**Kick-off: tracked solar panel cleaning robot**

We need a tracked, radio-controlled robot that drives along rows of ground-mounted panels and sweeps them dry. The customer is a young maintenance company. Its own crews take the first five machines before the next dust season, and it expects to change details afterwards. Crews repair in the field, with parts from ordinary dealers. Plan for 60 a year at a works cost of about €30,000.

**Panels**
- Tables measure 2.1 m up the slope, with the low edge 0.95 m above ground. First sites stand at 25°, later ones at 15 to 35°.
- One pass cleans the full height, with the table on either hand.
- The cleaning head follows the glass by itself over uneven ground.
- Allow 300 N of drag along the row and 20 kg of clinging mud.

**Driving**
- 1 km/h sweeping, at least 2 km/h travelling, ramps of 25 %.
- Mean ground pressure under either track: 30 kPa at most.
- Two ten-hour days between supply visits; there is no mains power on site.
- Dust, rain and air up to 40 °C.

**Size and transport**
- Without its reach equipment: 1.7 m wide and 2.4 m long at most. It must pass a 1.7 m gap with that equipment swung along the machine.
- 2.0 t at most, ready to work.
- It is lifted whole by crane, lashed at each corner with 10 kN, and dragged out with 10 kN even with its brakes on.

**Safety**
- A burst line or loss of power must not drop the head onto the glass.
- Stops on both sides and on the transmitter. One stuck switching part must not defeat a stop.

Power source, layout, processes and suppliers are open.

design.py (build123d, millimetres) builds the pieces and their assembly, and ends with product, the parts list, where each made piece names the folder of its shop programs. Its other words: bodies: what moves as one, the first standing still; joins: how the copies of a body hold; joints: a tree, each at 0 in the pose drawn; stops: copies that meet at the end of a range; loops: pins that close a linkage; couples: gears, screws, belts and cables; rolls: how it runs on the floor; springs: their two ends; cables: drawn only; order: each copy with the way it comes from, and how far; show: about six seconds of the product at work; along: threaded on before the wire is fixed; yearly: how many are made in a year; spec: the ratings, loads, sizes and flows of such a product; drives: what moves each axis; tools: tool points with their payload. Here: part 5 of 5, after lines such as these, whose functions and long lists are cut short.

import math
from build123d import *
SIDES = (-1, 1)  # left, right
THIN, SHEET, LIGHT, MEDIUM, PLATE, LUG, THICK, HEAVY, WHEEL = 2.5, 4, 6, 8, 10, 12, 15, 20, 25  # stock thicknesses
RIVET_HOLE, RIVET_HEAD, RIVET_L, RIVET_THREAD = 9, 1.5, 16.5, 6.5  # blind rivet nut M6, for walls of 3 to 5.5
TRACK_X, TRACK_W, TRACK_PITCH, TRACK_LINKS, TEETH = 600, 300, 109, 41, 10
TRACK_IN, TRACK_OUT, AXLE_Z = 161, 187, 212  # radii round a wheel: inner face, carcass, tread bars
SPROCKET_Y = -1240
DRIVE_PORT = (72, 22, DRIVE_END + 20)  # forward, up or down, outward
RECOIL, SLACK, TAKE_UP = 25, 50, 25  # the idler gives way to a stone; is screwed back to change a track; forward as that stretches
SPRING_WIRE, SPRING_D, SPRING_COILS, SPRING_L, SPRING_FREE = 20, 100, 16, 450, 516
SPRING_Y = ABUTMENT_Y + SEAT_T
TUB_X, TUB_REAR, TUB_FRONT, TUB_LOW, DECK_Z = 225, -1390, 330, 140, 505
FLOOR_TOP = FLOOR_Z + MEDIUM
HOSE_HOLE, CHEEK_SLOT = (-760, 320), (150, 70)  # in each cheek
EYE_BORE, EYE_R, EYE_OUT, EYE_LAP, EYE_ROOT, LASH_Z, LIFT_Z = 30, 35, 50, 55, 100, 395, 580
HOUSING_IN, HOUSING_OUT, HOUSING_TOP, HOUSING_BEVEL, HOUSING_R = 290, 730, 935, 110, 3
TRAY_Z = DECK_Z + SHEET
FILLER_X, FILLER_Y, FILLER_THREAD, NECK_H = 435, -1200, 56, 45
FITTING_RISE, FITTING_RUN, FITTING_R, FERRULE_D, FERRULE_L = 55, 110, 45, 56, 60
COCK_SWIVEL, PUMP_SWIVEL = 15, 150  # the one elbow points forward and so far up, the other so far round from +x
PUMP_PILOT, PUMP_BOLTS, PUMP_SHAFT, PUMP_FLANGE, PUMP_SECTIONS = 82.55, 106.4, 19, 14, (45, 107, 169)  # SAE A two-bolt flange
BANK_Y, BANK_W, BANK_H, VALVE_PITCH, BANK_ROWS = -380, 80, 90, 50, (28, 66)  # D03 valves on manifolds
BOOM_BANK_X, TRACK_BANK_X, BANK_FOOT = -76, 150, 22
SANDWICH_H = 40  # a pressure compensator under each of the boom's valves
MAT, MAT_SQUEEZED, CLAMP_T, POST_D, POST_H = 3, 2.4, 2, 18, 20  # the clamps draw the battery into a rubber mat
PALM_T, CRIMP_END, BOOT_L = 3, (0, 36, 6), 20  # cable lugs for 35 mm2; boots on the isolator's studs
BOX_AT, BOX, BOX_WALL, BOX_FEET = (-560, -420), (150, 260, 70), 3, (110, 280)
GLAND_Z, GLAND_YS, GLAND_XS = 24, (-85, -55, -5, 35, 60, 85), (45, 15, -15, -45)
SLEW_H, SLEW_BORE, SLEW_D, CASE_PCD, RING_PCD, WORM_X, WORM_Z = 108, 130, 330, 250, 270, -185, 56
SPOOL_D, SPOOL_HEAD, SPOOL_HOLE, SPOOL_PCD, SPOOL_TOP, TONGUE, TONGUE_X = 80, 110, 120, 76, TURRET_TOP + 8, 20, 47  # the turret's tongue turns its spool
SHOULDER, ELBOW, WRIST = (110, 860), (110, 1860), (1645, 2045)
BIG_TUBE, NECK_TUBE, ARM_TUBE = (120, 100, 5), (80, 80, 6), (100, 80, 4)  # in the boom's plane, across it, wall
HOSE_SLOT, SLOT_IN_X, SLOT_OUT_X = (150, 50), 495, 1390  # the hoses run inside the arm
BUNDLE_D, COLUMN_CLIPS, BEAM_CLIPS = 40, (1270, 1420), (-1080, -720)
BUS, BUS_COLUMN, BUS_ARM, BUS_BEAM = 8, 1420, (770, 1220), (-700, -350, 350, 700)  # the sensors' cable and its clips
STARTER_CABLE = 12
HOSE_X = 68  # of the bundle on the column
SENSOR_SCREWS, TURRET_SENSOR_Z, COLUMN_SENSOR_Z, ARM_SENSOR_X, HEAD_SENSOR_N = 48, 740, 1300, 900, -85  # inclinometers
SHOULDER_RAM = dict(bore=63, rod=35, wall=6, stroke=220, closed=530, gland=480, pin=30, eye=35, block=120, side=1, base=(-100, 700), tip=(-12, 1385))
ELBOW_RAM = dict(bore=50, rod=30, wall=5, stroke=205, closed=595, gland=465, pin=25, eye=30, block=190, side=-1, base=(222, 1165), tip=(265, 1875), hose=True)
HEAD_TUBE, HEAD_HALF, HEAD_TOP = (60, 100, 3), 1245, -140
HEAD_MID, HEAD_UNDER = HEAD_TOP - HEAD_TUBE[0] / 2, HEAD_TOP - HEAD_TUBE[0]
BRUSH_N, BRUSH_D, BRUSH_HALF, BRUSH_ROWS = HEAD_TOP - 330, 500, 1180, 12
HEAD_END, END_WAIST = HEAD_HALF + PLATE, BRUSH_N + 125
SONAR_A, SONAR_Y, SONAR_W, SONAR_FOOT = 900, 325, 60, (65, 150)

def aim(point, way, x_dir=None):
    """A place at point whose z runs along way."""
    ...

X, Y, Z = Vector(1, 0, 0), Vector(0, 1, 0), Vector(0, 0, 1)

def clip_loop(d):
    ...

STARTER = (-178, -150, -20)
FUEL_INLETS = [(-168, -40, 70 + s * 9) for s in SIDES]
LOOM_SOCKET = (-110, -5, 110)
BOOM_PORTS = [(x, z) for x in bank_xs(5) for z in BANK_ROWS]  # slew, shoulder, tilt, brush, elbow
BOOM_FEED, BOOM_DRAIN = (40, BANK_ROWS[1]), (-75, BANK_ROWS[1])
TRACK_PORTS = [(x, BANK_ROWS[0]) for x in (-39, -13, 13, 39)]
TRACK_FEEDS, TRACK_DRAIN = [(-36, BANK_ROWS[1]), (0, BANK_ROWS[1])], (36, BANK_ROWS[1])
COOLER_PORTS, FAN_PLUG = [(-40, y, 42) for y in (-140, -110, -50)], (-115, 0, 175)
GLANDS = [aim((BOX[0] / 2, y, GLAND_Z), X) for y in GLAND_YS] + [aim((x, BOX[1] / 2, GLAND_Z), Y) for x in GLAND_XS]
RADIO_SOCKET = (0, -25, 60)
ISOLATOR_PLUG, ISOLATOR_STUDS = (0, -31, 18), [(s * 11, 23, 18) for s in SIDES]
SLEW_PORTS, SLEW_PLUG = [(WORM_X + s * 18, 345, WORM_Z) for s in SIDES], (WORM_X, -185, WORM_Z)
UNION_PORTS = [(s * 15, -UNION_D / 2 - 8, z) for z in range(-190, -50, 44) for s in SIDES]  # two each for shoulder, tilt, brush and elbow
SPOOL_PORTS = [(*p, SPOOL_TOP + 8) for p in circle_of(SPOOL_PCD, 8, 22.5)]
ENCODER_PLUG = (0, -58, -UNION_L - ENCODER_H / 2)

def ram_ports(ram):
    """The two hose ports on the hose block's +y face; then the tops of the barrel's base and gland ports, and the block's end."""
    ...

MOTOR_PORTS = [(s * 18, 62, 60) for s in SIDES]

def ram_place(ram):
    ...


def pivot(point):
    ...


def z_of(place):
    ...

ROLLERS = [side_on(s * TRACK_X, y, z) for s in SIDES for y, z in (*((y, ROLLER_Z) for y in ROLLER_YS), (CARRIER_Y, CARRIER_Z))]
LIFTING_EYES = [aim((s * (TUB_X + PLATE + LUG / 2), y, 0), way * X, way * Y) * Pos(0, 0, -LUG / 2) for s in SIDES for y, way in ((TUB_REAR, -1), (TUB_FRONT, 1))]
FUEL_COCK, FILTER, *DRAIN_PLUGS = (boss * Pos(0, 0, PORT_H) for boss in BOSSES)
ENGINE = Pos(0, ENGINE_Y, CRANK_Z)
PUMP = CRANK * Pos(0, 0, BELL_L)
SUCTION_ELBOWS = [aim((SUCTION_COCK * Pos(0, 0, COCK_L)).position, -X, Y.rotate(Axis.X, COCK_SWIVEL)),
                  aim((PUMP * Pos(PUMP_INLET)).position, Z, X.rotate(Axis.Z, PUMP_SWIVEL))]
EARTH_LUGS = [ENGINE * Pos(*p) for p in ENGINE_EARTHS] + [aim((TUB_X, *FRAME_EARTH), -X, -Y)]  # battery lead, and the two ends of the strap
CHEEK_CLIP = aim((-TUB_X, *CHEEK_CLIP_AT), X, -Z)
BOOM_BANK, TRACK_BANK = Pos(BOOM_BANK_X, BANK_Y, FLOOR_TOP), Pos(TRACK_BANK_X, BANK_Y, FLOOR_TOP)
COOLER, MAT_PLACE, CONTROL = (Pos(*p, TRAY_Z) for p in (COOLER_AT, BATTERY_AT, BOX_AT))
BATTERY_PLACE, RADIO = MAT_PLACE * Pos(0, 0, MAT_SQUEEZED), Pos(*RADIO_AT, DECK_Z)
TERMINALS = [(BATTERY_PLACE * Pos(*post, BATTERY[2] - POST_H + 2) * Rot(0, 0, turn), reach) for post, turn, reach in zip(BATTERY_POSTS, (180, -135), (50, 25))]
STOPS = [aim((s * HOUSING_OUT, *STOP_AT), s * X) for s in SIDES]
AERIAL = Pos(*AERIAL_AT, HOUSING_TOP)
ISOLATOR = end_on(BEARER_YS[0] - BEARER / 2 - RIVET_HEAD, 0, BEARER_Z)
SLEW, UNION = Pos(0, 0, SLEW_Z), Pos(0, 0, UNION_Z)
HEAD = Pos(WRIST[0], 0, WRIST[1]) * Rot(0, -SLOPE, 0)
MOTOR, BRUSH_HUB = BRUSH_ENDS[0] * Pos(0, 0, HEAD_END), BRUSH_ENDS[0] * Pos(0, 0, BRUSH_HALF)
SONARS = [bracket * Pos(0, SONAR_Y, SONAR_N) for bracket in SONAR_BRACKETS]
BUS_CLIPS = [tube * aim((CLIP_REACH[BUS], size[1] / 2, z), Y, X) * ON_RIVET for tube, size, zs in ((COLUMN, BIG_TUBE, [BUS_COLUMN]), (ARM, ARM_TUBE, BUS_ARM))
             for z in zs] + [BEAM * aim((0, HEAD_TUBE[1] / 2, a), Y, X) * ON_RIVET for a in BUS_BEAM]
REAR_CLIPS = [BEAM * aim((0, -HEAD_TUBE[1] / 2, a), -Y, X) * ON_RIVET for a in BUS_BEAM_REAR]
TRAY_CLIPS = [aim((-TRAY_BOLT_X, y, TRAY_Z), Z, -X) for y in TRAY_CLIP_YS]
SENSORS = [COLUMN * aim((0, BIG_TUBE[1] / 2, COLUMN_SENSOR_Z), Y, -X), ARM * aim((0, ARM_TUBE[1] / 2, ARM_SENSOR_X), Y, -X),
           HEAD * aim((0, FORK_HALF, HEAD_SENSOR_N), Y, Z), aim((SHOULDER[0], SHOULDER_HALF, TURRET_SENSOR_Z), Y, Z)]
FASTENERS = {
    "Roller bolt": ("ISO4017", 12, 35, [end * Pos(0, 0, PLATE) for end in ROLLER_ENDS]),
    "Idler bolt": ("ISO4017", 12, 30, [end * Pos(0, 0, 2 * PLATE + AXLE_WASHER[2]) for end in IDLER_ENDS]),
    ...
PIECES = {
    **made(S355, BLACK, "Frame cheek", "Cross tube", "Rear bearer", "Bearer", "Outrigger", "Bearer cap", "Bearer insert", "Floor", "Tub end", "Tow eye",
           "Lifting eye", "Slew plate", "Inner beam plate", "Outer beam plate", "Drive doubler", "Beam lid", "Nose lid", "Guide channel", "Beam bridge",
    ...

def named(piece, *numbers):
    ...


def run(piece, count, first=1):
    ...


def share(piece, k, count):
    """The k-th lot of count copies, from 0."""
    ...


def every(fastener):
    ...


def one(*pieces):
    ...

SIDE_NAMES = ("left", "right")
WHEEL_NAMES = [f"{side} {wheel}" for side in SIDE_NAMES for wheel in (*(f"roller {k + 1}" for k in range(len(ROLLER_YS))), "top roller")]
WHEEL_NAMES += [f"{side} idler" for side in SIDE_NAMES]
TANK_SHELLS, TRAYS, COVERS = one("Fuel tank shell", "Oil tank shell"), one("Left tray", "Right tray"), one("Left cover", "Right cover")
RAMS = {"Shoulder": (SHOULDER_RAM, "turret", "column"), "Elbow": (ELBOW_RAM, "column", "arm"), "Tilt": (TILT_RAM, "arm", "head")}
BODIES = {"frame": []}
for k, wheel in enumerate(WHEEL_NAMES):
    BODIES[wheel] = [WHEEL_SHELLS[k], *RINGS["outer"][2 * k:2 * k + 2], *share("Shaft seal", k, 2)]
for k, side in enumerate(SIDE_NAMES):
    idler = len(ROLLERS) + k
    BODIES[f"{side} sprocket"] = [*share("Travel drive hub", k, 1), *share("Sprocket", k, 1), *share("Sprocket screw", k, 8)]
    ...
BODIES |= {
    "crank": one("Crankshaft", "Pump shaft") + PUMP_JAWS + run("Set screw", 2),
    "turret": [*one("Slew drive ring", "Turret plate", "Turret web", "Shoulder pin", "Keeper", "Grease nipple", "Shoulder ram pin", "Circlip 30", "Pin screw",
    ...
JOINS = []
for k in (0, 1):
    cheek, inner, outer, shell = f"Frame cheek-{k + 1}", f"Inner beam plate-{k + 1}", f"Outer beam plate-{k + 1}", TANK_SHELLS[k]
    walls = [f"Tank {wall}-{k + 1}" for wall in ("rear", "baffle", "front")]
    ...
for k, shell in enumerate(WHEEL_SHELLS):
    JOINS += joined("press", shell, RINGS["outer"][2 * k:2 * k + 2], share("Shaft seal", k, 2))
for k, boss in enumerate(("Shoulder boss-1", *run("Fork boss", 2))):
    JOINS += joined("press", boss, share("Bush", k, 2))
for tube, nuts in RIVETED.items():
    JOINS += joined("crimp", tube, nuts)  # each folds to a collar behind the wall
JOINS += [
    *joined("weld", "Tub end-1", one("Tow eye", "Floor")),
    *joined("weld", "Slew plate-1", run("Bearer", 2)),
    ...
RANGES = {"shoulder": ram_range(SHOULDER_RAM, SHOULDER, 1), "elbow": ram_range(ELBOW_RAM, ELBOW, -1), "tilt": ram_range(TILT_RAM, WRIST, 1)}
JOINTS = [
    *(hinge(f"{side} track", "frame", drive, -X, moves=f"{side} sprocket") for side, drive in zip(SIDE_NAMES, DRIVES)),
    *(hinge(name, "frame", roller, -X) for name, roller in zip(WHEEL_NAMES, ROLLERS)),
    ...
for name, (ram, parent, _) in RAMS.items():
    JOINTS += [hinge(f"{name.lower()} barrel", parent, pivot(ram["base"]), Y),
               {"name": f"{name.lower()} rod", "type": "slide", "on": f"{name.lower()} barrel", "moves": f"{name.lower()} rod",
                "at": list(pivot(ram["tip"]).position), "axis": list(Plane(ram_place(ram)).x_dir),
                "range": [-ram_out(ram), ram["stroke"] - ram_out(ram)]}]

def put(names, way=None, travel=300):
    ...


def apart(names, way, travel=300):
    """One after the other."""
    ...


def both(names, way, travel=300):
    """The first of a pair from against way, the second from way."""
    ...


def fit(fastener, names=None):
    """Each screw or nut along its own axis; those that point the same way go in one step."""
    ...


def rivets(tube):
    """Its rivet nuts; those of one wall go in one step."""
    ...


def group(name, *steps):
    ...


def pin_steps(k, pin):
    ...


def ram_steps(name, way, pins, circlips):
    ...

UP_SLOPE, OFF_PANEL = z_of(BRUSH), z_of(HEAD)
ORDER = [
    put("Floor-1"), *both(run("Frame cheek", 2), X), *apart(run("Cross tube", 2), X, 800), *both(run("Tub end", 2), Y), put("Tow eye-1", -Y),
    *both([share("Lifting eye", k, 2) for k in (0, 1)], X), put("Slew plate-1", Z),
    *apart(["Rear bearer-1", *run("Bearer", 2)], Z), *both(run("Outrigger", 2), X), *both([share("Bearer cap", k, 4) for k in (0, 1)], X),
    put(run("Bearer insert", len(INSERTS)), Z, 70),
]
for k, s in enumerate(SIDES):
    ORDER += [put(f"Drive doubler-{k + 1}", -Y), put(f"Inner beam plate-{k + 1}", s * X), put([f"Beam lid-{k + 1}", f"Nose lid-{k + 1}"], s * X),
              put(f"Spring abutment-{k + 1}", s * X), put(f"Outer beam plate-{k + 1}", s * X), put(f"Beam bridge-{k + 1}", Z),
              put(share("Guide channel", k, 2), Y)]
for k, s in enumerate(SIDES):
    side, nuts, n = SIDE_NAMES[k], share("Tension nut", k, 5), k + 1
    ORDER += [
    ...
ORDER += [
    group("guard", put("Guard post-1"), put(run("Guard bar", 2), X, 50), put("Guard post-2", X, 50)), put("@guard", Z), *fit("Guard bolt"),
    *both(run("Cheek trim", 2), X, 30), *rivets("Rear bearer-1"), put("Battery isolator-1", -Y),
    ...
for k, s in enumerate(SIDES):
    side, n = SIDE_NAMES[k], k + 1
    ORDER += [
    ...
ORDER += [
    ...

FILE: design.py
    group("turret", put("Turret plate-1"), *apart([*run("Turret lug", 2), "Turret web-1", *run("Turret cheek", 2)], Z)), put("@turret", Z),
    *fit("Turret screw"), put("Union driver-1", Z, 30), *fit("Driver screw"),
    group("column", put("Column tube-1"), put("Shoulder boss-1", -Y, 120), *both(named("Band", 1, 2), Y, 60), *both(named("Band", 3, 4), Y, 60),
          *apart(["Column pad-1", *run("Column lug", 2)], -X), *apart(["Elbow pad-1", *run("Elbow lug", 2)], X),
          put("Column collar-1", Z), put("Neck tube-1", Z), put("Fork boss-1", -Y, 120), put("Neck cap-1", Z),
          *both([named("Bush", 1, 3), named("Bush", 2, 4)], Y, 40), *rivets("Column tube-1")),
    put("@column", Z, 400), *pin_steps(0, "Shoulder pin-1"), *ram_steps("Shoulder", Z - X / 3, run("Shoulder ram pin", 2), run("Circlip 30", 2)),
    *(group(f"{SIDE_NAMES[k]} cover", put(COVERS[k]), put(f"Cover end-{k + 1}", Y, 30), put(f"Cover trim-{k + 1}", -Z, 130),
            *both(share("Grip trim", k, 2), s * X, 30), put(f"Stop button-{k + 1}", s * X, 60), put(f"Stop button nut-{k + 1}", -s * X, 60),
            *([put("Aerial-1", Z, 30), put("Aerial nut-1", -Z, 30)] if s < 0 else [])) for k, s in enumerate(SIDES)),
    *apart(["@left cover", "@right cover"], Z, 450), *fit("Cover screw"),
    *(group(f"gusset {n}", put(f"Gusset-{n}"), put(f"Elbow spacer-{n}", way, 40)) for n, way in ((1, Y), (2, -Y))),
    group("arm", put("Sleeve tube-1"), *both(run("Arm collar", 2), X, 40), put("Arm tube-1", X, 600), *both(run("Arm cap", 2), X, 40),
          *both(named("Band", 5, 6), Y, 60), put("Fork boss-2", -Y, 120),
          *apart(["Arm pad-1", *run("Arm lug", 2)], Z), *both(["@gusset 1", "@gusset 2"], Y, 80), *both(named("Bush", 5, 6), Y, 40),
          *rivets("Arm tube-1"), put(run("Arm trim", 2), -Y, 30), put("Arm trim-3", Y, 30), put("Sleeve trim-1", -Y, 30)),
    put("@arm", Z), *pin_steps(1, "Fork pin-1"), *ram_steps("Elbow", X - Z / 2, one("Elbow base pin", "Elbow rod pin"), run("Circlip 25", 2)),
    *(group(f"bracket {n}", put(f"Head bracket-{n}"), put(f"Tilt spacer-{n}", way, 40)) for n, way in ((1, Y), (2, -Y))),
    group("roller", put("Core tube-1"), *both(one("Core socket", "Core end"), UP_SLOPE, 40), *both(run("Brush section", 2), UP_SLOPE, BRUSH_HALF + 20),
          put("Idle stub-1", UP_SLOPE, 40), *fit("Stub screw")),
    group("motor end", put("Motor plate-1"), put(one("Brush motor case", "Brush motor shaft"), -UP_SLOPE, 70), *fit("Motor screw"), *fit("Motor nut"),
          put("Brush hub-1", UP_SLOPE, 50), *fit("Hub screw")),
    group("bearing end", put("Head end plate-1"), put(one("Flange unit housing", "Flange unit outer ring", "Flange unit inner ring"), -UP_SLOPE, 60),
          *fit("Unit bolt"), *fit("Unit nut"),
          *({"put": [grub], "path": [list(7 * z_of(place)), list(-40 * UP_SLOPE)]} for grub, place in zip(every("Unit grub"), FASTENERS["Unit grub"][3]))),
    group("head", put("Head beam-1"), *both(run("Beam end", 2), UP_SLOPE, 40), *both(["@bracket 1", "@bracket 2"], Y, 80), *rivets("Head beam-1"),
          *apart(one("Lower hood", "Upper hood"), -OFF_PANEL), *fit("Hood screw"), *both(run("Hood strap", 2), Y), *fit("Strap screw"), *fit("Strap nut"),
          *both([share("Sonar bracket", k, 2) for k in (1, 0)], Y), *fit("Sonar screw"), *fit("Sonar screw nut"), put("@roller", -OFF_PANEL, 500),
          *both(["@motor end", "@bearing end"], UP_SLOPE, 100), *fit("End plate bolt"),  # the grub screws are run down on the stub only now
          put(run("Ultrasonic sensor", len(SONARS)), OFF_PANEL, 60), put(run("Sonar nut", len(SONARS)), -OFF_PANEL, 60)),
    put("@head", X, 400), *pin_steps(2, "Fork pin-2"), *ram_steps("Tilt", Z, one("Tilt base pin", "Tilt rod pin"), run("Circlip 20", 2)),
    put(run("Hose clip", 2), -Y, 30), put(run("Hose clip", 2, 3), OFF_PANEL, 30), put(run("Sensor cable clip", len(BUS_CLIPS)), Y, 30),
    put(run("Sensor cable clip", len(REAR_CLIPS), len(BUS_CLIPS) + 1), -Y, 30), *fit("Clip screw"),
    put(run("Inclinometer", len(SENSORS)), Y, 30), *fit("Sensor screw"),
]


# ---------------------------------------------------------------- hoses and harness
def at(body, point, way, place=Location()):
    """A station of a line, given in the frame of place."""
    here = place * aim(tuple(point), tuple(way))
    return [body, [round(v, 2) for v in here.position], [round(v, 4) for v in z_of(here)]]


def line(d, *stations, finish="black rubber"):
    return {"d": d, "finish": finish, "through": list(stations)}


def bank_port(bank, port, face, way):
    """face: 1 front, -1 rear; way: 1 if the line leaves there, -1 if it arrives."""
    return at("frame", (port[0], face * (BANK_W / 2 + 8), port[1]), face * way * Y, bank)


def ram_port(name, k):
    ram = RAMS[name][0]
    return at(f"{name.lower()} barrel", ram_ports(ram)[0][k], -Y, ram_place(ram))


def link_hose():
    """From the gland end of the elbow's cylinder to its hose block."""
    (_, gland, link), body, place = ram_ports(ELBOW_RAM)[1], "elbow barrel", ram_place(ELBOW_RAM)
    return line(SMALL_HOSE - 2, at(body, gland, -Z, place), at(body, (gland[0] - 60, 0, gland[2] - 60), -X, place), at(body, link, -X, place))


def suction_hose():
    """From the cock forward, and round to the left over the valve banks; it rises at first and then runs level, so that no air stays in it."""
    mouth, swivel = (FITTING_RUN, 0, FITTING_RISE), math.radians(PUMP_SWIVEL)
    start, end = ((elbow * Pos(*mouth)).position for elbow in SUCTION_ELBOWS)
    r = (start.X - end.X) / (1 + math.sin(swivel))
    centre, step = Pos(end + Vector(math.sin(swivel), -math.cos(swivel)) * r), (PUMP_SWIVEL + 90) / 6
    return line(SUCTION_HOSE, at("frame", mouth, X, SUCTION_ELBOWS[0]), *(at("frame", (r, 0, 0), Y, centre * Rot(0, 0, k * step)) for k in range(1, 6)),
                at("frame", mouth, -X, SUCTION_ELBOWS[1]))


def from_spool(k):
    return at("turret", SPOOL_PORTS[k], Z)


def in_bundle(body, point, way, p, q, place=Location()):
    """A station p to the right of the bundle's middle, in the boom's plane, and q beyond it."""
    along = Vector(way).normalized()
    right = Y.cross(along).normalized()
    return at(body, Vector(point) + right * p + along.cross(right) * q, along, place)


SMALL_HOSE, BRUSH_HOSE, TRACK_HOSE, RETURN_HOSE, SUCTION_HOSE, FUEL_HOSE, LOOM, SIGNAL = 13, 15, 18, 22, 48, 10, 9, 6
CLIP_Y = -BIG_TUBE[1] / 2 - RIVET_HEAD - clip_loop(BUNDLE_D).Z
# The bundle of tilt and brush hoses: from the rotary union up the column, round the outside of the elbow and into the arm.
BUNDLE = [("turret", (0, -110, 770), (0.1, -0.7, 1)),
          ("column", (HOSE_X - 10, -150, 1020), (0.1, 0.3, 1)),
          *(("column", (HOSE_X, CLIP_Y, z), Z) for z in COLUMN_CLIPS), ("column", (62, -80, 1640), (-0.2, 0, 1)), ("column", (-12, -84, 1830), Z),
          ("arm", (120, -84, 1972), (1, 0, 0.3)),
          ("arm", (300, -84, 2020), (1, 0, 0.22)), ("arm", (SLOT_IN_X - 95, -78, WRIST[1] - 4), (1, 0.25, 0.1)),
          ("arm", (SLOT_IN_X, -42, WRIST[1]), (1, 0.55, 0)), ("arm", (SLOT_IN_X + 150, 0, WRIST[1]), X),
          ("arm", (SLOT_OUT_X - 150, 0, WRIST[1]), X)]
BEAM_HOSE_N = HEAD_TOP + RIVET_HEAD + clip_loop(BUNDLE_D).Z
CABLES = [link_hose()]
for k, q in enumerate((8, -8)):  # the two lines of each function
    slew, *others = (bank_port(BOOM_BANK, port, 1, 1) for port in BOOM_PORTS[k::2])
    CABLES += [line(d, port, at("frame", way_in, Y, UNION))
               for d, port, way_in in zip((SMALL_HOSE, SMALL_HOSE, BRUSH_HOSE, SMALL_HOSE), others, UNION_PORTS[1 - k::2][::-1])]
    CABLES += [
        line(SMALL_HOSE, slew, at("frame", (WORM_X + 2 * q, 280, FLOOR_TOP + BANK_ROWS[k] + 50), (0, 1, 0.2)), at("frame", (WORM_X + 2 * q, 440, 470), Z),
             at("frame", SLEW_PORTS[1 - k], -Y, SLEW)),
        line(SMALL_HOSE, from_spool(2 + k), at("turret", (-45 + q, 100 + q, 755), (-0.3, 0.8, 0.7)),
             at("shoulder barrel", (SHOULDER_RAM["block"] - 2 * q + 10, 128, 26), (0.35, -0.5, 1), ram_place(SHOULDER_RAM)), ram_port("Shoulder", k)),
        line(SMALL_HOSE, from_spool(1 - k), at("turret", (8 - q, 100 + q, 800 - 2 * q), (0.05, 0.6, 1)), at("column", (190 + q, 135 + q, 1080), (0.4, 0, 1)),
             at("column", (275, 115 + q, 1270), (0.1, -0.1, 1)), ram_port("Elbow", 1 - k)),
        line(SMALL_HOSE, from_spool(4 + k), *(in_bundle(*station, -8, q) for station in BUNDLE),
             at("arm", (SLOT_OUT_X - 2 * q, 42, WRIST[1] + 8), (1, 0.9, 0)), at("arm", (SLOT_OUT_X + 15 - 2 * q, 125 - q, WRIST[1] + 50), (-0.2, 1, 0.8)),
             at("arm", (1310, 150 - 2 * q, 2215), (-1, -0.2, 0.3)), ram_port("Tilt", 1 - k)),
        line(BRUSH_HOSE, from_spool(7 - k), *(in_bundle(*station, 8, q) for station in BUNDLE),
             at("arm", (SLOT_OUT_X + 2 * q, -42, WRIST[1] - 8), (1, -0.75, 0)), at("arm", (1470 + q, -165 + q, 1962), (0.05, -0.3, -1)),
             at("head", (-300, -100 + 1.4 * q, HEAD_TOP + 60), (-0.7, 0.8, -0.5), HEAD),
             *(at("head", (a, q, BEAM_HOSE_N), -X, HEAD) for a in (-480, *BEAM_CLIPS[::-1], -HEAD_HALF + 10)),
             at("head", (-HEAD_END - MOTOR_PORTS[k][2], 1.2 * q, HEAD_MID - 30), -Z, HEAD), at("head", MOTOR_PORTS[k], -Y, MOTOR)),
    ]
for k, (s, upper) in enumerate((s, upper) for s in SIDES for upper in SIDES):  # to the travel drives
    x, z = TRACK_BANK_X + TRACK_PORTS[k][0], FLOOR_TOP + BANK_ROWS[0]
    CABLES.append(line(TRACK_HOSE, bank_port(TRACK_BANK, TRACK_PORTS[k], -1, 1), at("frame", (x - 10, -600, z), (-0.1, -1, 0)),
                       at("frame", (s * (TUB_X + 5), HOSE_HOLE[0] + upper * s * 22, HOSE_HOLE[1] - 10), (s, -0.5, 0)),
                       at("frame", (s * (335 + 12 * s * upper), -930, 305), (s * 0.4, -1, -0.1)),
                       at("frame", (s * (TRACK_X + DRIVE_PORT[2]), SPROCKET_Y + DRIVE_PORT[0], AXLE_Z + upper * DRIVE_PORT[1]), -Y)))
for z, bank, port in zip(PUMP_SECTIONS, (TRACK_BANK, TRACK_BANK, BOOM_BANK), (*TRACK_FEEDS[::-1], BOOM_FEED)):  # pressure lines
    CABLES.append(line(TRACK_HOSE, at("frame", (0, -66, z), -Y, PUMP), bank_port(bank, port, -1, -1)))
CABLES += [
    suction_hose(),
    line(RETURN_HOSE, bank_port(TRACK_BANK, TRACK_DRAIN, -1, 1), at("frame", (186, -520, 440), Z), at("frame", (HOUSING_IN, -520, 551), X),
         at("frame", COOLER_PORTS[0], X, COOLER)),
    line(RETURN_HOSE, bank_port(BOOM_BANK, BOOM_DRAIN, -1, 1), at("frame", (-140, -525, 440), (0.2, 0, 1)), at("frame", (0, -500, 551), X),
         at("frame", COOLER_PORTS[1], X, COOLER)),
    line(RETURN_HOSE, at("frame", COOLER_PORTS[2], -X, COOLER), at("frame", (HOUSING_IN, -430, 575), (-1, 0, 0.2)), at("frame", (190, -470, 690), (0, -0.4, 1)),
         at("frame", (-56, 0, 50), X, FILTER)),
    *(line(FUEL_HOSE, at("frame", (30, s * 9, 22), X, FUEL_COCK), at("frame", inlet, -Y, ENGINE)) for s, inlet in zip(SIDES, FUEL_INLETS[::-1])),
]


def from_gland(k):
    """From the board's terminal out through the k-th gland of the control box."""
    return [at("frame", (0, 0, -20 if k < len(GLAND_YS) else -30), Z, CONTROL * GLANDS[k]), at("frame", (0, 0, 30), Z, CONTROL * GLANDS[k])]


def to_tub(k):
    return [*from_gland(k), at("frame", (-HOUSING_IN, BOX_AT[1] + GLAND_YS[k], TRAY_Z + GLAND_Z), X)]


def sensor_plug(k, body, end, way):
    """end: which of the two plugs; way: 1 if the cable leaves there, -1 if it arrives."""
    return at(body, (0, 40 * end, 14), end * way * Y, SENSORS[k])


def post(k):
    place, reach = TERMINALS[k]
    return at("frame", (0, reach, POST_H / 2), Y, place)


def in_clip(body, clip, d, way):
    return at(body, clip_loop(d), way * Y, clip)


def stud(k, way):
    """The stations on one of the isolator's studs and at the mouth of its boot."""
    return [at("frame", Vector(ISOLATOR_STUDS[k]) + up * Y, way * Y, ISOLATOR) for up in (8, BOOT_L)][::way]


def earth_lug(k, way):
    return at("frame", CRIMP_END, way * Y, EARTH_LUGS[k])


def to_stop(k):
    x = SIDES[k] * (HOUSING_OUT - 140)
    return [at("frame", (x, 200, 560), (0, 1, 0.6)), at("frame", (x, 225, 690), (0, -0.5, 1)), at("frame", (0, 0, -47), Z, STOPS[k])]


RED_CABLE = "red rubber"

# Supply rails
#   12 V start:  battery 60 Ah -> 200 A fuse on its post -> isolator -> starter, 35 mm2, 150 A for seconds. The alternator (40 A)
#                charges at the starter's terminal, where the engine loom starts behind the engine's own main fuse.
#   Earth:       battery minus -> engine block -> a strap of 35 mm2 past the rubber mounts -> frame. A live lead that touches the frame
#                closes a loop of about 12 mOhm, and its 1,000 A blow the 200 A fuse at once.
#   12 V logic:  engine loom -> J1, fuse F1 -> 5 V and 3.3 V regulators, CAN bus, radio receiver and sensors, 1.1 A.
#   12 V valves: engine loom -> J1, 25 A fuse F2 -> relays K1 and K2 in series -> a fuse (F3 to F12) and a shunt for each function, whose current
#                the controller reads -> a 50 A high-side MOSFET for each load; 18 A with seven coils, fan, stop solenoid and starter relay on at once.
# Stop circuit: two channels, each through one contact of the left button (J7), the right button (J8) and the receiver (J9), feed the coils
#   of K1 and K2; the isolator's auxiliary contact (J10) lies in K1's. Either relay drops all valve coils and the engine's stop solenoid, so that
#   the valves centre, the travel brakes close, the counterbalance valves hold the boom and the engine stops. The controller reads both
#   channels and the voltage behind each relay, and closes them again only after a reset on the transmitter, if neither has stuck.
# Consumers and inputs
#   travel drives, with their brakes: track valve bank, 4 coils of 1.5 A, J2
#   slew, shoulder, tilt, brush, elbow: boom valve bank, 10 coils of 1.5 A, J3
#   cooler fan 4 A, behind the 7.5 A fuse F5, and oil temperature: J4;  starter relay and stop solenoid: J1;  oil pressure, head temperature, charge signal: J11
#   slew position switch, which checks the encoder: J5
#   slew encoder, slip ring, four inclinometers and four ultrasonic sensors: CAN bus and 12 V, J6, one chain on the boom's front side;
#   it branches at the head in T-pieces, which are left out
CABLES += [
    line(STARTER_CABLE, post(0), at("frame", (-340, -340, 590), (0.5, -1, -0.3)), at("frame", (-270, -455, 578), (0.3, -1, 0)),
         at("frame", (-254, -545, 571), (0, -1, -0.3)), at("frame", (-253, -660, 518), -Y),
         *(in_clip("frame", clip, STARTER_CABLE, 1) for clip in TRAY_CLIPS), at("frame", (-200, -1290, 540), (1, -0.7, 0)),
         at("frame", (-135, -1365, 538), (0.8, -1, 0.1)), at("frame", (-51, -1410, 563), X), *stud(0, -1), finish=RED_CABLE),
    line(STARTER_CABLE, *stud(1, 1), at("frame", (11, -1410, 560), Z), at("frame", (11, -1370, 600), Y), at("frame", (-35, -1325, 590), (-1, 0, -0.5)),
         at("frame", (-165, -1318, 506), (-1, 0.15, -0.2)), in_clip("frame", CHEEK_CLIP, STARTER_CABLE, 1), at("frame", (-205, -1030, 570), Y),
         at("frame", (-192, -983, 522), (0.35, 0, -1)), at("frame", (STARTER[0], STARTER[1] + 14, STARTER[2] + 15), -Y, ENGINE), finish=RED_CABLE),
    line(STARTER_CABLE, post(1), at("frame", (-345, 10, 690), -Y), at("frame", (-325, -200, 660), (0, -1, -0.4)),
         at("frame", (-HOUSING_IN, -335, 575), (1, -1, -0.1)), at("frame", (-215, -600, 580), (0.1, -1, 0)), earth_lug(0, -1)),
    line(STARTER_CABLE, earth_lug(1, 1), at("frame", (120, -795, 575), (1, 0.5, -0.5)), earth_lug(2, -1)),
    line(LOOM, *to_tub(0), at("frame", (-150, -620, 560), (0.3, -1, 0)), at("frame", LOOM_SOCKET, -Y, ENGINE)),
    line(SIGNAL, *to_tub(1), at("frame", (0, -470, 575), X), at("frame", (HOUSING_IN, -470, 595), X), at("frame", FAN_PLUG, X, COOLER)),
    line(LOOM, *to_tub(2), at("frame", (60, -400, 520), (1, 0, 0)), at("frame", (0, 0, BANK_H + 92), -Z, TRACK_BANK)),
    line(LOOM, *to_tub(3), at("frame", (-135, -382, 545), X), at("frame", (0, 0, BANK_H + SANDWICH_H + 92), -Z, BOOM_BANK)),
    line(SIGNAL, *to_tub(4), at("frame", SLEW_PLUG, Y, SLEW)),
    line(BUS, *to_tub(5), at("frame", (-212, -305, 515), (0.4, 0.6, -1)), at("frame", (-208, -262, 400), (0, 0.5, -1)),
         at("frame", (-100, -150, 235), (1, 0, -0.2)), at("frame", ENCODER_PLUG, Y, UNION)),
    line(BUS, at("turret", (0, 0, SPOOL_TOP + 14), Z), at("turret", (-12, 40, 765), (0, 1, 0.5)), at("turret", (25, 86, 760), (1, 0, -0.6)),
         sensor_plug(3, "turret", -1, -1)),
    line(BUS, sensor_plug(3, "turret", 1, 1), at("turret", (205, 92, 800), Z), at("column", (110, 110, 1090), (-0.2, 0, 1)), sensor_plug(0, "column", -1, -1)),
    line(BUS, sensor_plug(0, "column", 1, 1), in_clip("column", BUS_CLIPS[0], BUS, -1), at("column", (85, 70, 1640), (-0.2, 0, 1)),
         at("column", (10, 80, 1830), Z), at("arm", (130, 80, 1975), (1, 0, 0.3)), at("arm", (600, 64, WRIST[1]), X),
         in_clip("arm", BUS_CLIPS[1], BUS, -1), sensor_plug(1, "arm", -1, -1)),
    line(BUS, sensor_plug(1, "arm", 1, 1), in_clip("arm", BUS_CLIPS[2], BUS, -1), at("arm", (1340, 54, 1990), (1, 0.1, -0.7)),
         at("arm", (1450, 190, 1900), (1, 0.3, -0.4)), sensor_plug(2, "head", -1, -1)),
    *(line(BUS, sensor_plug(2, "head", 1, 1), at("head", (110, 80 + 5 * s, HEAD_SENSOR_N - 30), (0.3 if s < 0 else 1, 0, -0.6), HEAD),
           at("head", (s * 200 + 30, 72, HEAD_MID), s * X, HEAD),
           *(in_clip("head", clip, BUS, -s) for clip in clips), at("head", (s * (SONAR_A - 40), 190, HEAD_MID), (0.5 * s, 1, -0.1), HEAD), at("head", (0, 0, 55), -Z, sonar))
      for s, clips, sonar in zip(SIDES, (BUS_CLIPS[4:2:-1], BUS_CLIPS[5:]), SONARS)),
    *(line(BUS, in_clip("head", branch, BUS, -s), at("head", (s * 520, 0, BEAM_HOSE_N + 18), (s, -1, 0), HEAD), in_clip("head", clip, BUS, s),
           at("head", (s * (SONAR_A - 40), -190, HEAD_MID), (0.5 * s, -1, -0.1), HEAD), at("head", (0, 0, 55), -Z, sonar))
      for s, branch, clip, sonar in zip(SIDES, BUS_CLIPS[4:6], REAR_CLIPS, SONARS[2:])),
    line(SIGNAL, *from_gland(6), at("frame", (-490, -220, 535), X), at("frame", (-HOUSING_IN, -318, 533), X), at("frame", (60, -290, 535), X),
         at("frame", (0, -59, GLAND_Z), Y, RADIO)),
    line(SIGNAL, *from_gland(7), at("frame", (-500, -200, 545), X), at("frame", (-HOUSING_IN, -310, 547), X), at("frame", (-218, -400, 556), (0.1, -1, 0)),
         at("frame", (-210, -520, 558), (0, -1, -0.1)), at("frame", (-212, -680, 470), (0, -1, -0.5)),
         at("frame", (-212, -1000, 395), -Y), at("frame", (-205, -1290, 395), (0.2, -1, 0)),
         at("frame", (-70, -1400, 400), (1, -0.2, 0)), at("frame", ISOLATOR_PLUG, Y, ISOLATOR)),
    # the leads to the covers are long enough to unplug with a cover lifted
    line(SIGNAL, *from_gland(8), at("frame", (-510, -180, 555), X), at("frame", (-HOUSING_IN, -305, 560), X), at("frame", (0, -320, 570), X),
         at("frame", (HOUSING_IN, -320, 545), X), at("frame", (420, -200, 530), (0.4, 1, 0)), *to_stop(1)),
    line(SIGNAL, *from_gland(9), at("frame", (-620, -60, 530), Y), *to_stop(0)),
    line(SIGNAL, at("frame", (0, 0, -14), -Z, AERIAL), at("frame", (-400, -450, 720), (-0.2, 0.4, -1)), at("frame", (-HOUSING_IN, -370, 598), X),
         at("frame", (-120, -305, 605), (1, 0.2, 0)), at("frame", (40, -280, 625), (1, 0.4, 0.1)),
         at("frame", (150, -205, 620), (1, 1, -0.5)), at("frame", RADIO_SOCKET, -Z, RADIO)),
]

# Oil: 55.5 l/min at 3000 rpm. Each track's pump section works 10 bar over its load, and the boom's 15 bar over the highest of its five.
# There each valve's own compensator keeps 8 bar across it, so that its flow follows its command whatever the others carry: with the brush
# running free at 20 bar the pump still rises to 87, and the elbow lifts at 72. Of 16.5 l/min the brush takes 10, and elbow and tilt at full speed
# 2.5 and 1.8; the controller slows the boom's axes together when they ask for more than 5.5.
# Cleaning (brush at 75 N m, both tracks at a third of their speed) turns 5 kW into heat, which the cooler sheds at 36 K over the air.
# The most that the engine is asked for is 12.8 kW, in a turn on the spot at 160 bar, when the boom's section is unloaded.
RAM_TORQUES = {"shoulder": 4400, "elbow": 3500, "tilt": 1050}  # N m

product = {
    "name": "Tracked solar panel cleaning robot",
    "yearly": 60,
    "pieces": PIECES,
    "bodies": BODIES,
    "joins": JOINS,
    "joints": JOINTS,
    "loops": [{"between": [f"{name.lower()} rod", child], "at": list(pivot(ram["tip"]).position), "axis": [0, 1, 0]} for name, (ram, _, child) in RAMS.items()],
    "stops": [stop for k, side in enumerate(SIDE_NAMES) for stop in (
        {"joint": f"{side} recoil", "at": 0, "between": [f"Tension nut-{5 * k + 4}", f"Spring abutment-{k + 1}"]},
        {"joint": f"{side} recoil", "at": RECOIL, "between": [f"Stop nut-{k + 1}", f"Spring seat-{k + 3}"]})]
    + [{"joint": name.lower(), "at": end, "between": one(f"{name} cylinder rod", f"{name} cylinder barrel")} for name in RAMS for end in RANGES[name.lower()]],
    "springs": [{"copy": f"Recoil spring-{k + 1}", "from": ["frame", [s * TRACK_X, SPRING_Y, AXLE_Z]],
                 "to": [f"{SIDE_NAMES[k]} yoke", [s * TRACK_X, SPRING_Y + SPRING_L, AXLE_Z]]} for k, s in enumerate(SIDES)],
    "couples": [{"follows": f"{side} idler", "drive": f"{side} track", "between": [f"Idler disc-{k + 1}", f"Sprocket-{k + 1}"], "belt": f"Track-{k + 1}"}
                for k, side in enumerate(SIDE_NAMES)]
    + [{"follows": name, "drive": f"{SIDE_NAMES[k // 5]} track", "between": [f"Roller-{k + 1}", f"Sprocket-{k // 5 + 1}"], "belt": f"Track-{k // 5 + 1}"}
       for k, name in enumerate(WHEEL_NAMES[:len(ROLLERS)])],
    "rolls": {"along": [0, 1, 0], "wheels": [[f"{side} track", f"Sprocket-{k + 1}"] for k, side in enumerate(SIDE_NAMES)]},
    # Torques are those at 160 bar (brush: 95 and 120 bar); "rated" lifts over a cylinder's whole range, "peak" at its longest lever.
    # Only the travel drives have brakes: the slew is held by its worm, and each cylinder by its counterbalance valve
    "drives": [
        *({"joint": f"{side} track", "by": [f"Travel drive case-{k + 1}", f"Travel drive hub-{k + 1}"], "rated": 1000, "peak": 1100, "speed": 230,
           "brake": True} for k, side in enumerate(SIDE_NAMES)),
        {"joint": "slew", "by": one("Slew drive case", "Slew drive ring"), "rated": 1500, "peak": 2500, "speed": 9, "brake": True},
        {"joint": "shoulder", "by": one("Shoulder cylinder barrel", "Shoulder cylinder rod"), "rated": RAM_TORQUES["shoulder"], "peak": 8400, "speed": 8,
         "brake": True},
        {"joint": "elbow", "by": one("Elbow cylinder barrel", "Elbow cylinder rod"), "rated": RAM_TORQUES["elbow"], "peak": 4600, "speed": 8, "brake": True},
        {"joint": "tilt", "by": one("Tilt cylinder barrel", "Tilt cylinder rod"), "rated": RAM_TORQUES["tilt"], "peak": 1450, "speed": 12, "brake": True},
        {"joint": "brush", "by": one("Brush motor case", "Brush motor shaft"), "rated": 100, "peak": 130, "speed": 750},
    ],
    "tools": [{"on": "Head beam-1", "at": list((HEAD * Pos(0, 0, BRUSH_N - BRUSH_D / 2)).position), "payload_kg": 20}],  # mud and water in the bristles
    "cables": CABLES,
    "order": ORDER,
    "show": [
        {"move": {"elbow": -22, "shoulder": 8, "tilt": 10}, "seconds": 1},
        {"move": {"slew": 70}, "seconds": 1},
        {"move": {"slew": 0, "shoulder": 18, "elbow": -22, "tilt": -8}, "seconds": 1.1},
        {"move": {"shoulder": 0, "elbow": 0, "tilt": 0, "brush": 360}, "seconds": 1},
        {"move": {"roll": 900, "brush": 2520, "crank": 7200}, "seconds": 2.4, "steady": True},
    ],
    "spec": {
        "grams": 1360000,
        "volts": 12,
        "loads": [
            {"on": "Head beam-1", "newtons": 300, "way": [0, -1, 0]},  # the brush's drag on the panels
            {"on": "Tow eye-1", "newtons": 10000, "way": [0, -1, 0]},  # towed with the brakes closed
            {"on": "Lifting eye-1", "newtons": 10000, "way": [0.4, -0.8, -0.45], "at": list((LIFTING_EYES[0] * Pos(EYE_OUT, LASH_Z, LUG / 2)).position)},  # lashed
            {"on": "Lifting eye-4", "newtons": 10000, "way": [0, 0, 1], "at": list((LIFTING_EYES[3] * Pos(EYE_OUT, LIFT_Z, LUG / 2)).position)},  # lifted
            {"joint": "brush", "newton_metres": 130},
        ],
        # degrees, and N m of the payload beyond the weight of the boom
        "work": [{"drive": joint, "by": "fluid", "out": joint, "travel": int(RANGES[joint][1] - RANGES[joint][0]), "newtons": 1000 * load,
                  "rated": 1000 * RAM_TORQUES[joint]} for joint, load in (("shoulder", 450), ("elbow", 400), ("tilt", 150))]
        + [{"drive": "brush", "by": "fluid", "out": "brush", "travel": 360, "newtons": 300 * BRUSH_D / 2, "rated": 100000}],  # the drag at the bristles' tips
        "flows": [
            {"of": "diesel", "bar": 0.05, "in": [-FILLER_X, FILLER_Y, HOUSING_TOP + 20], "out": list((FUEL_COCK * Pos(27, 9, 22)).position), "bore": 5},
            {"of": "hydraulic oil", "bar": 0.05, "in": [FILLER_X, FILLER_Y, HOUSING_TOP + 20],
             "out": list((SUCTION_ELBOWS[0] * Pos(FITTING_RUN - 3, 0, FITTING_RISE)).position), "bore": 30},
        ],
    },
}
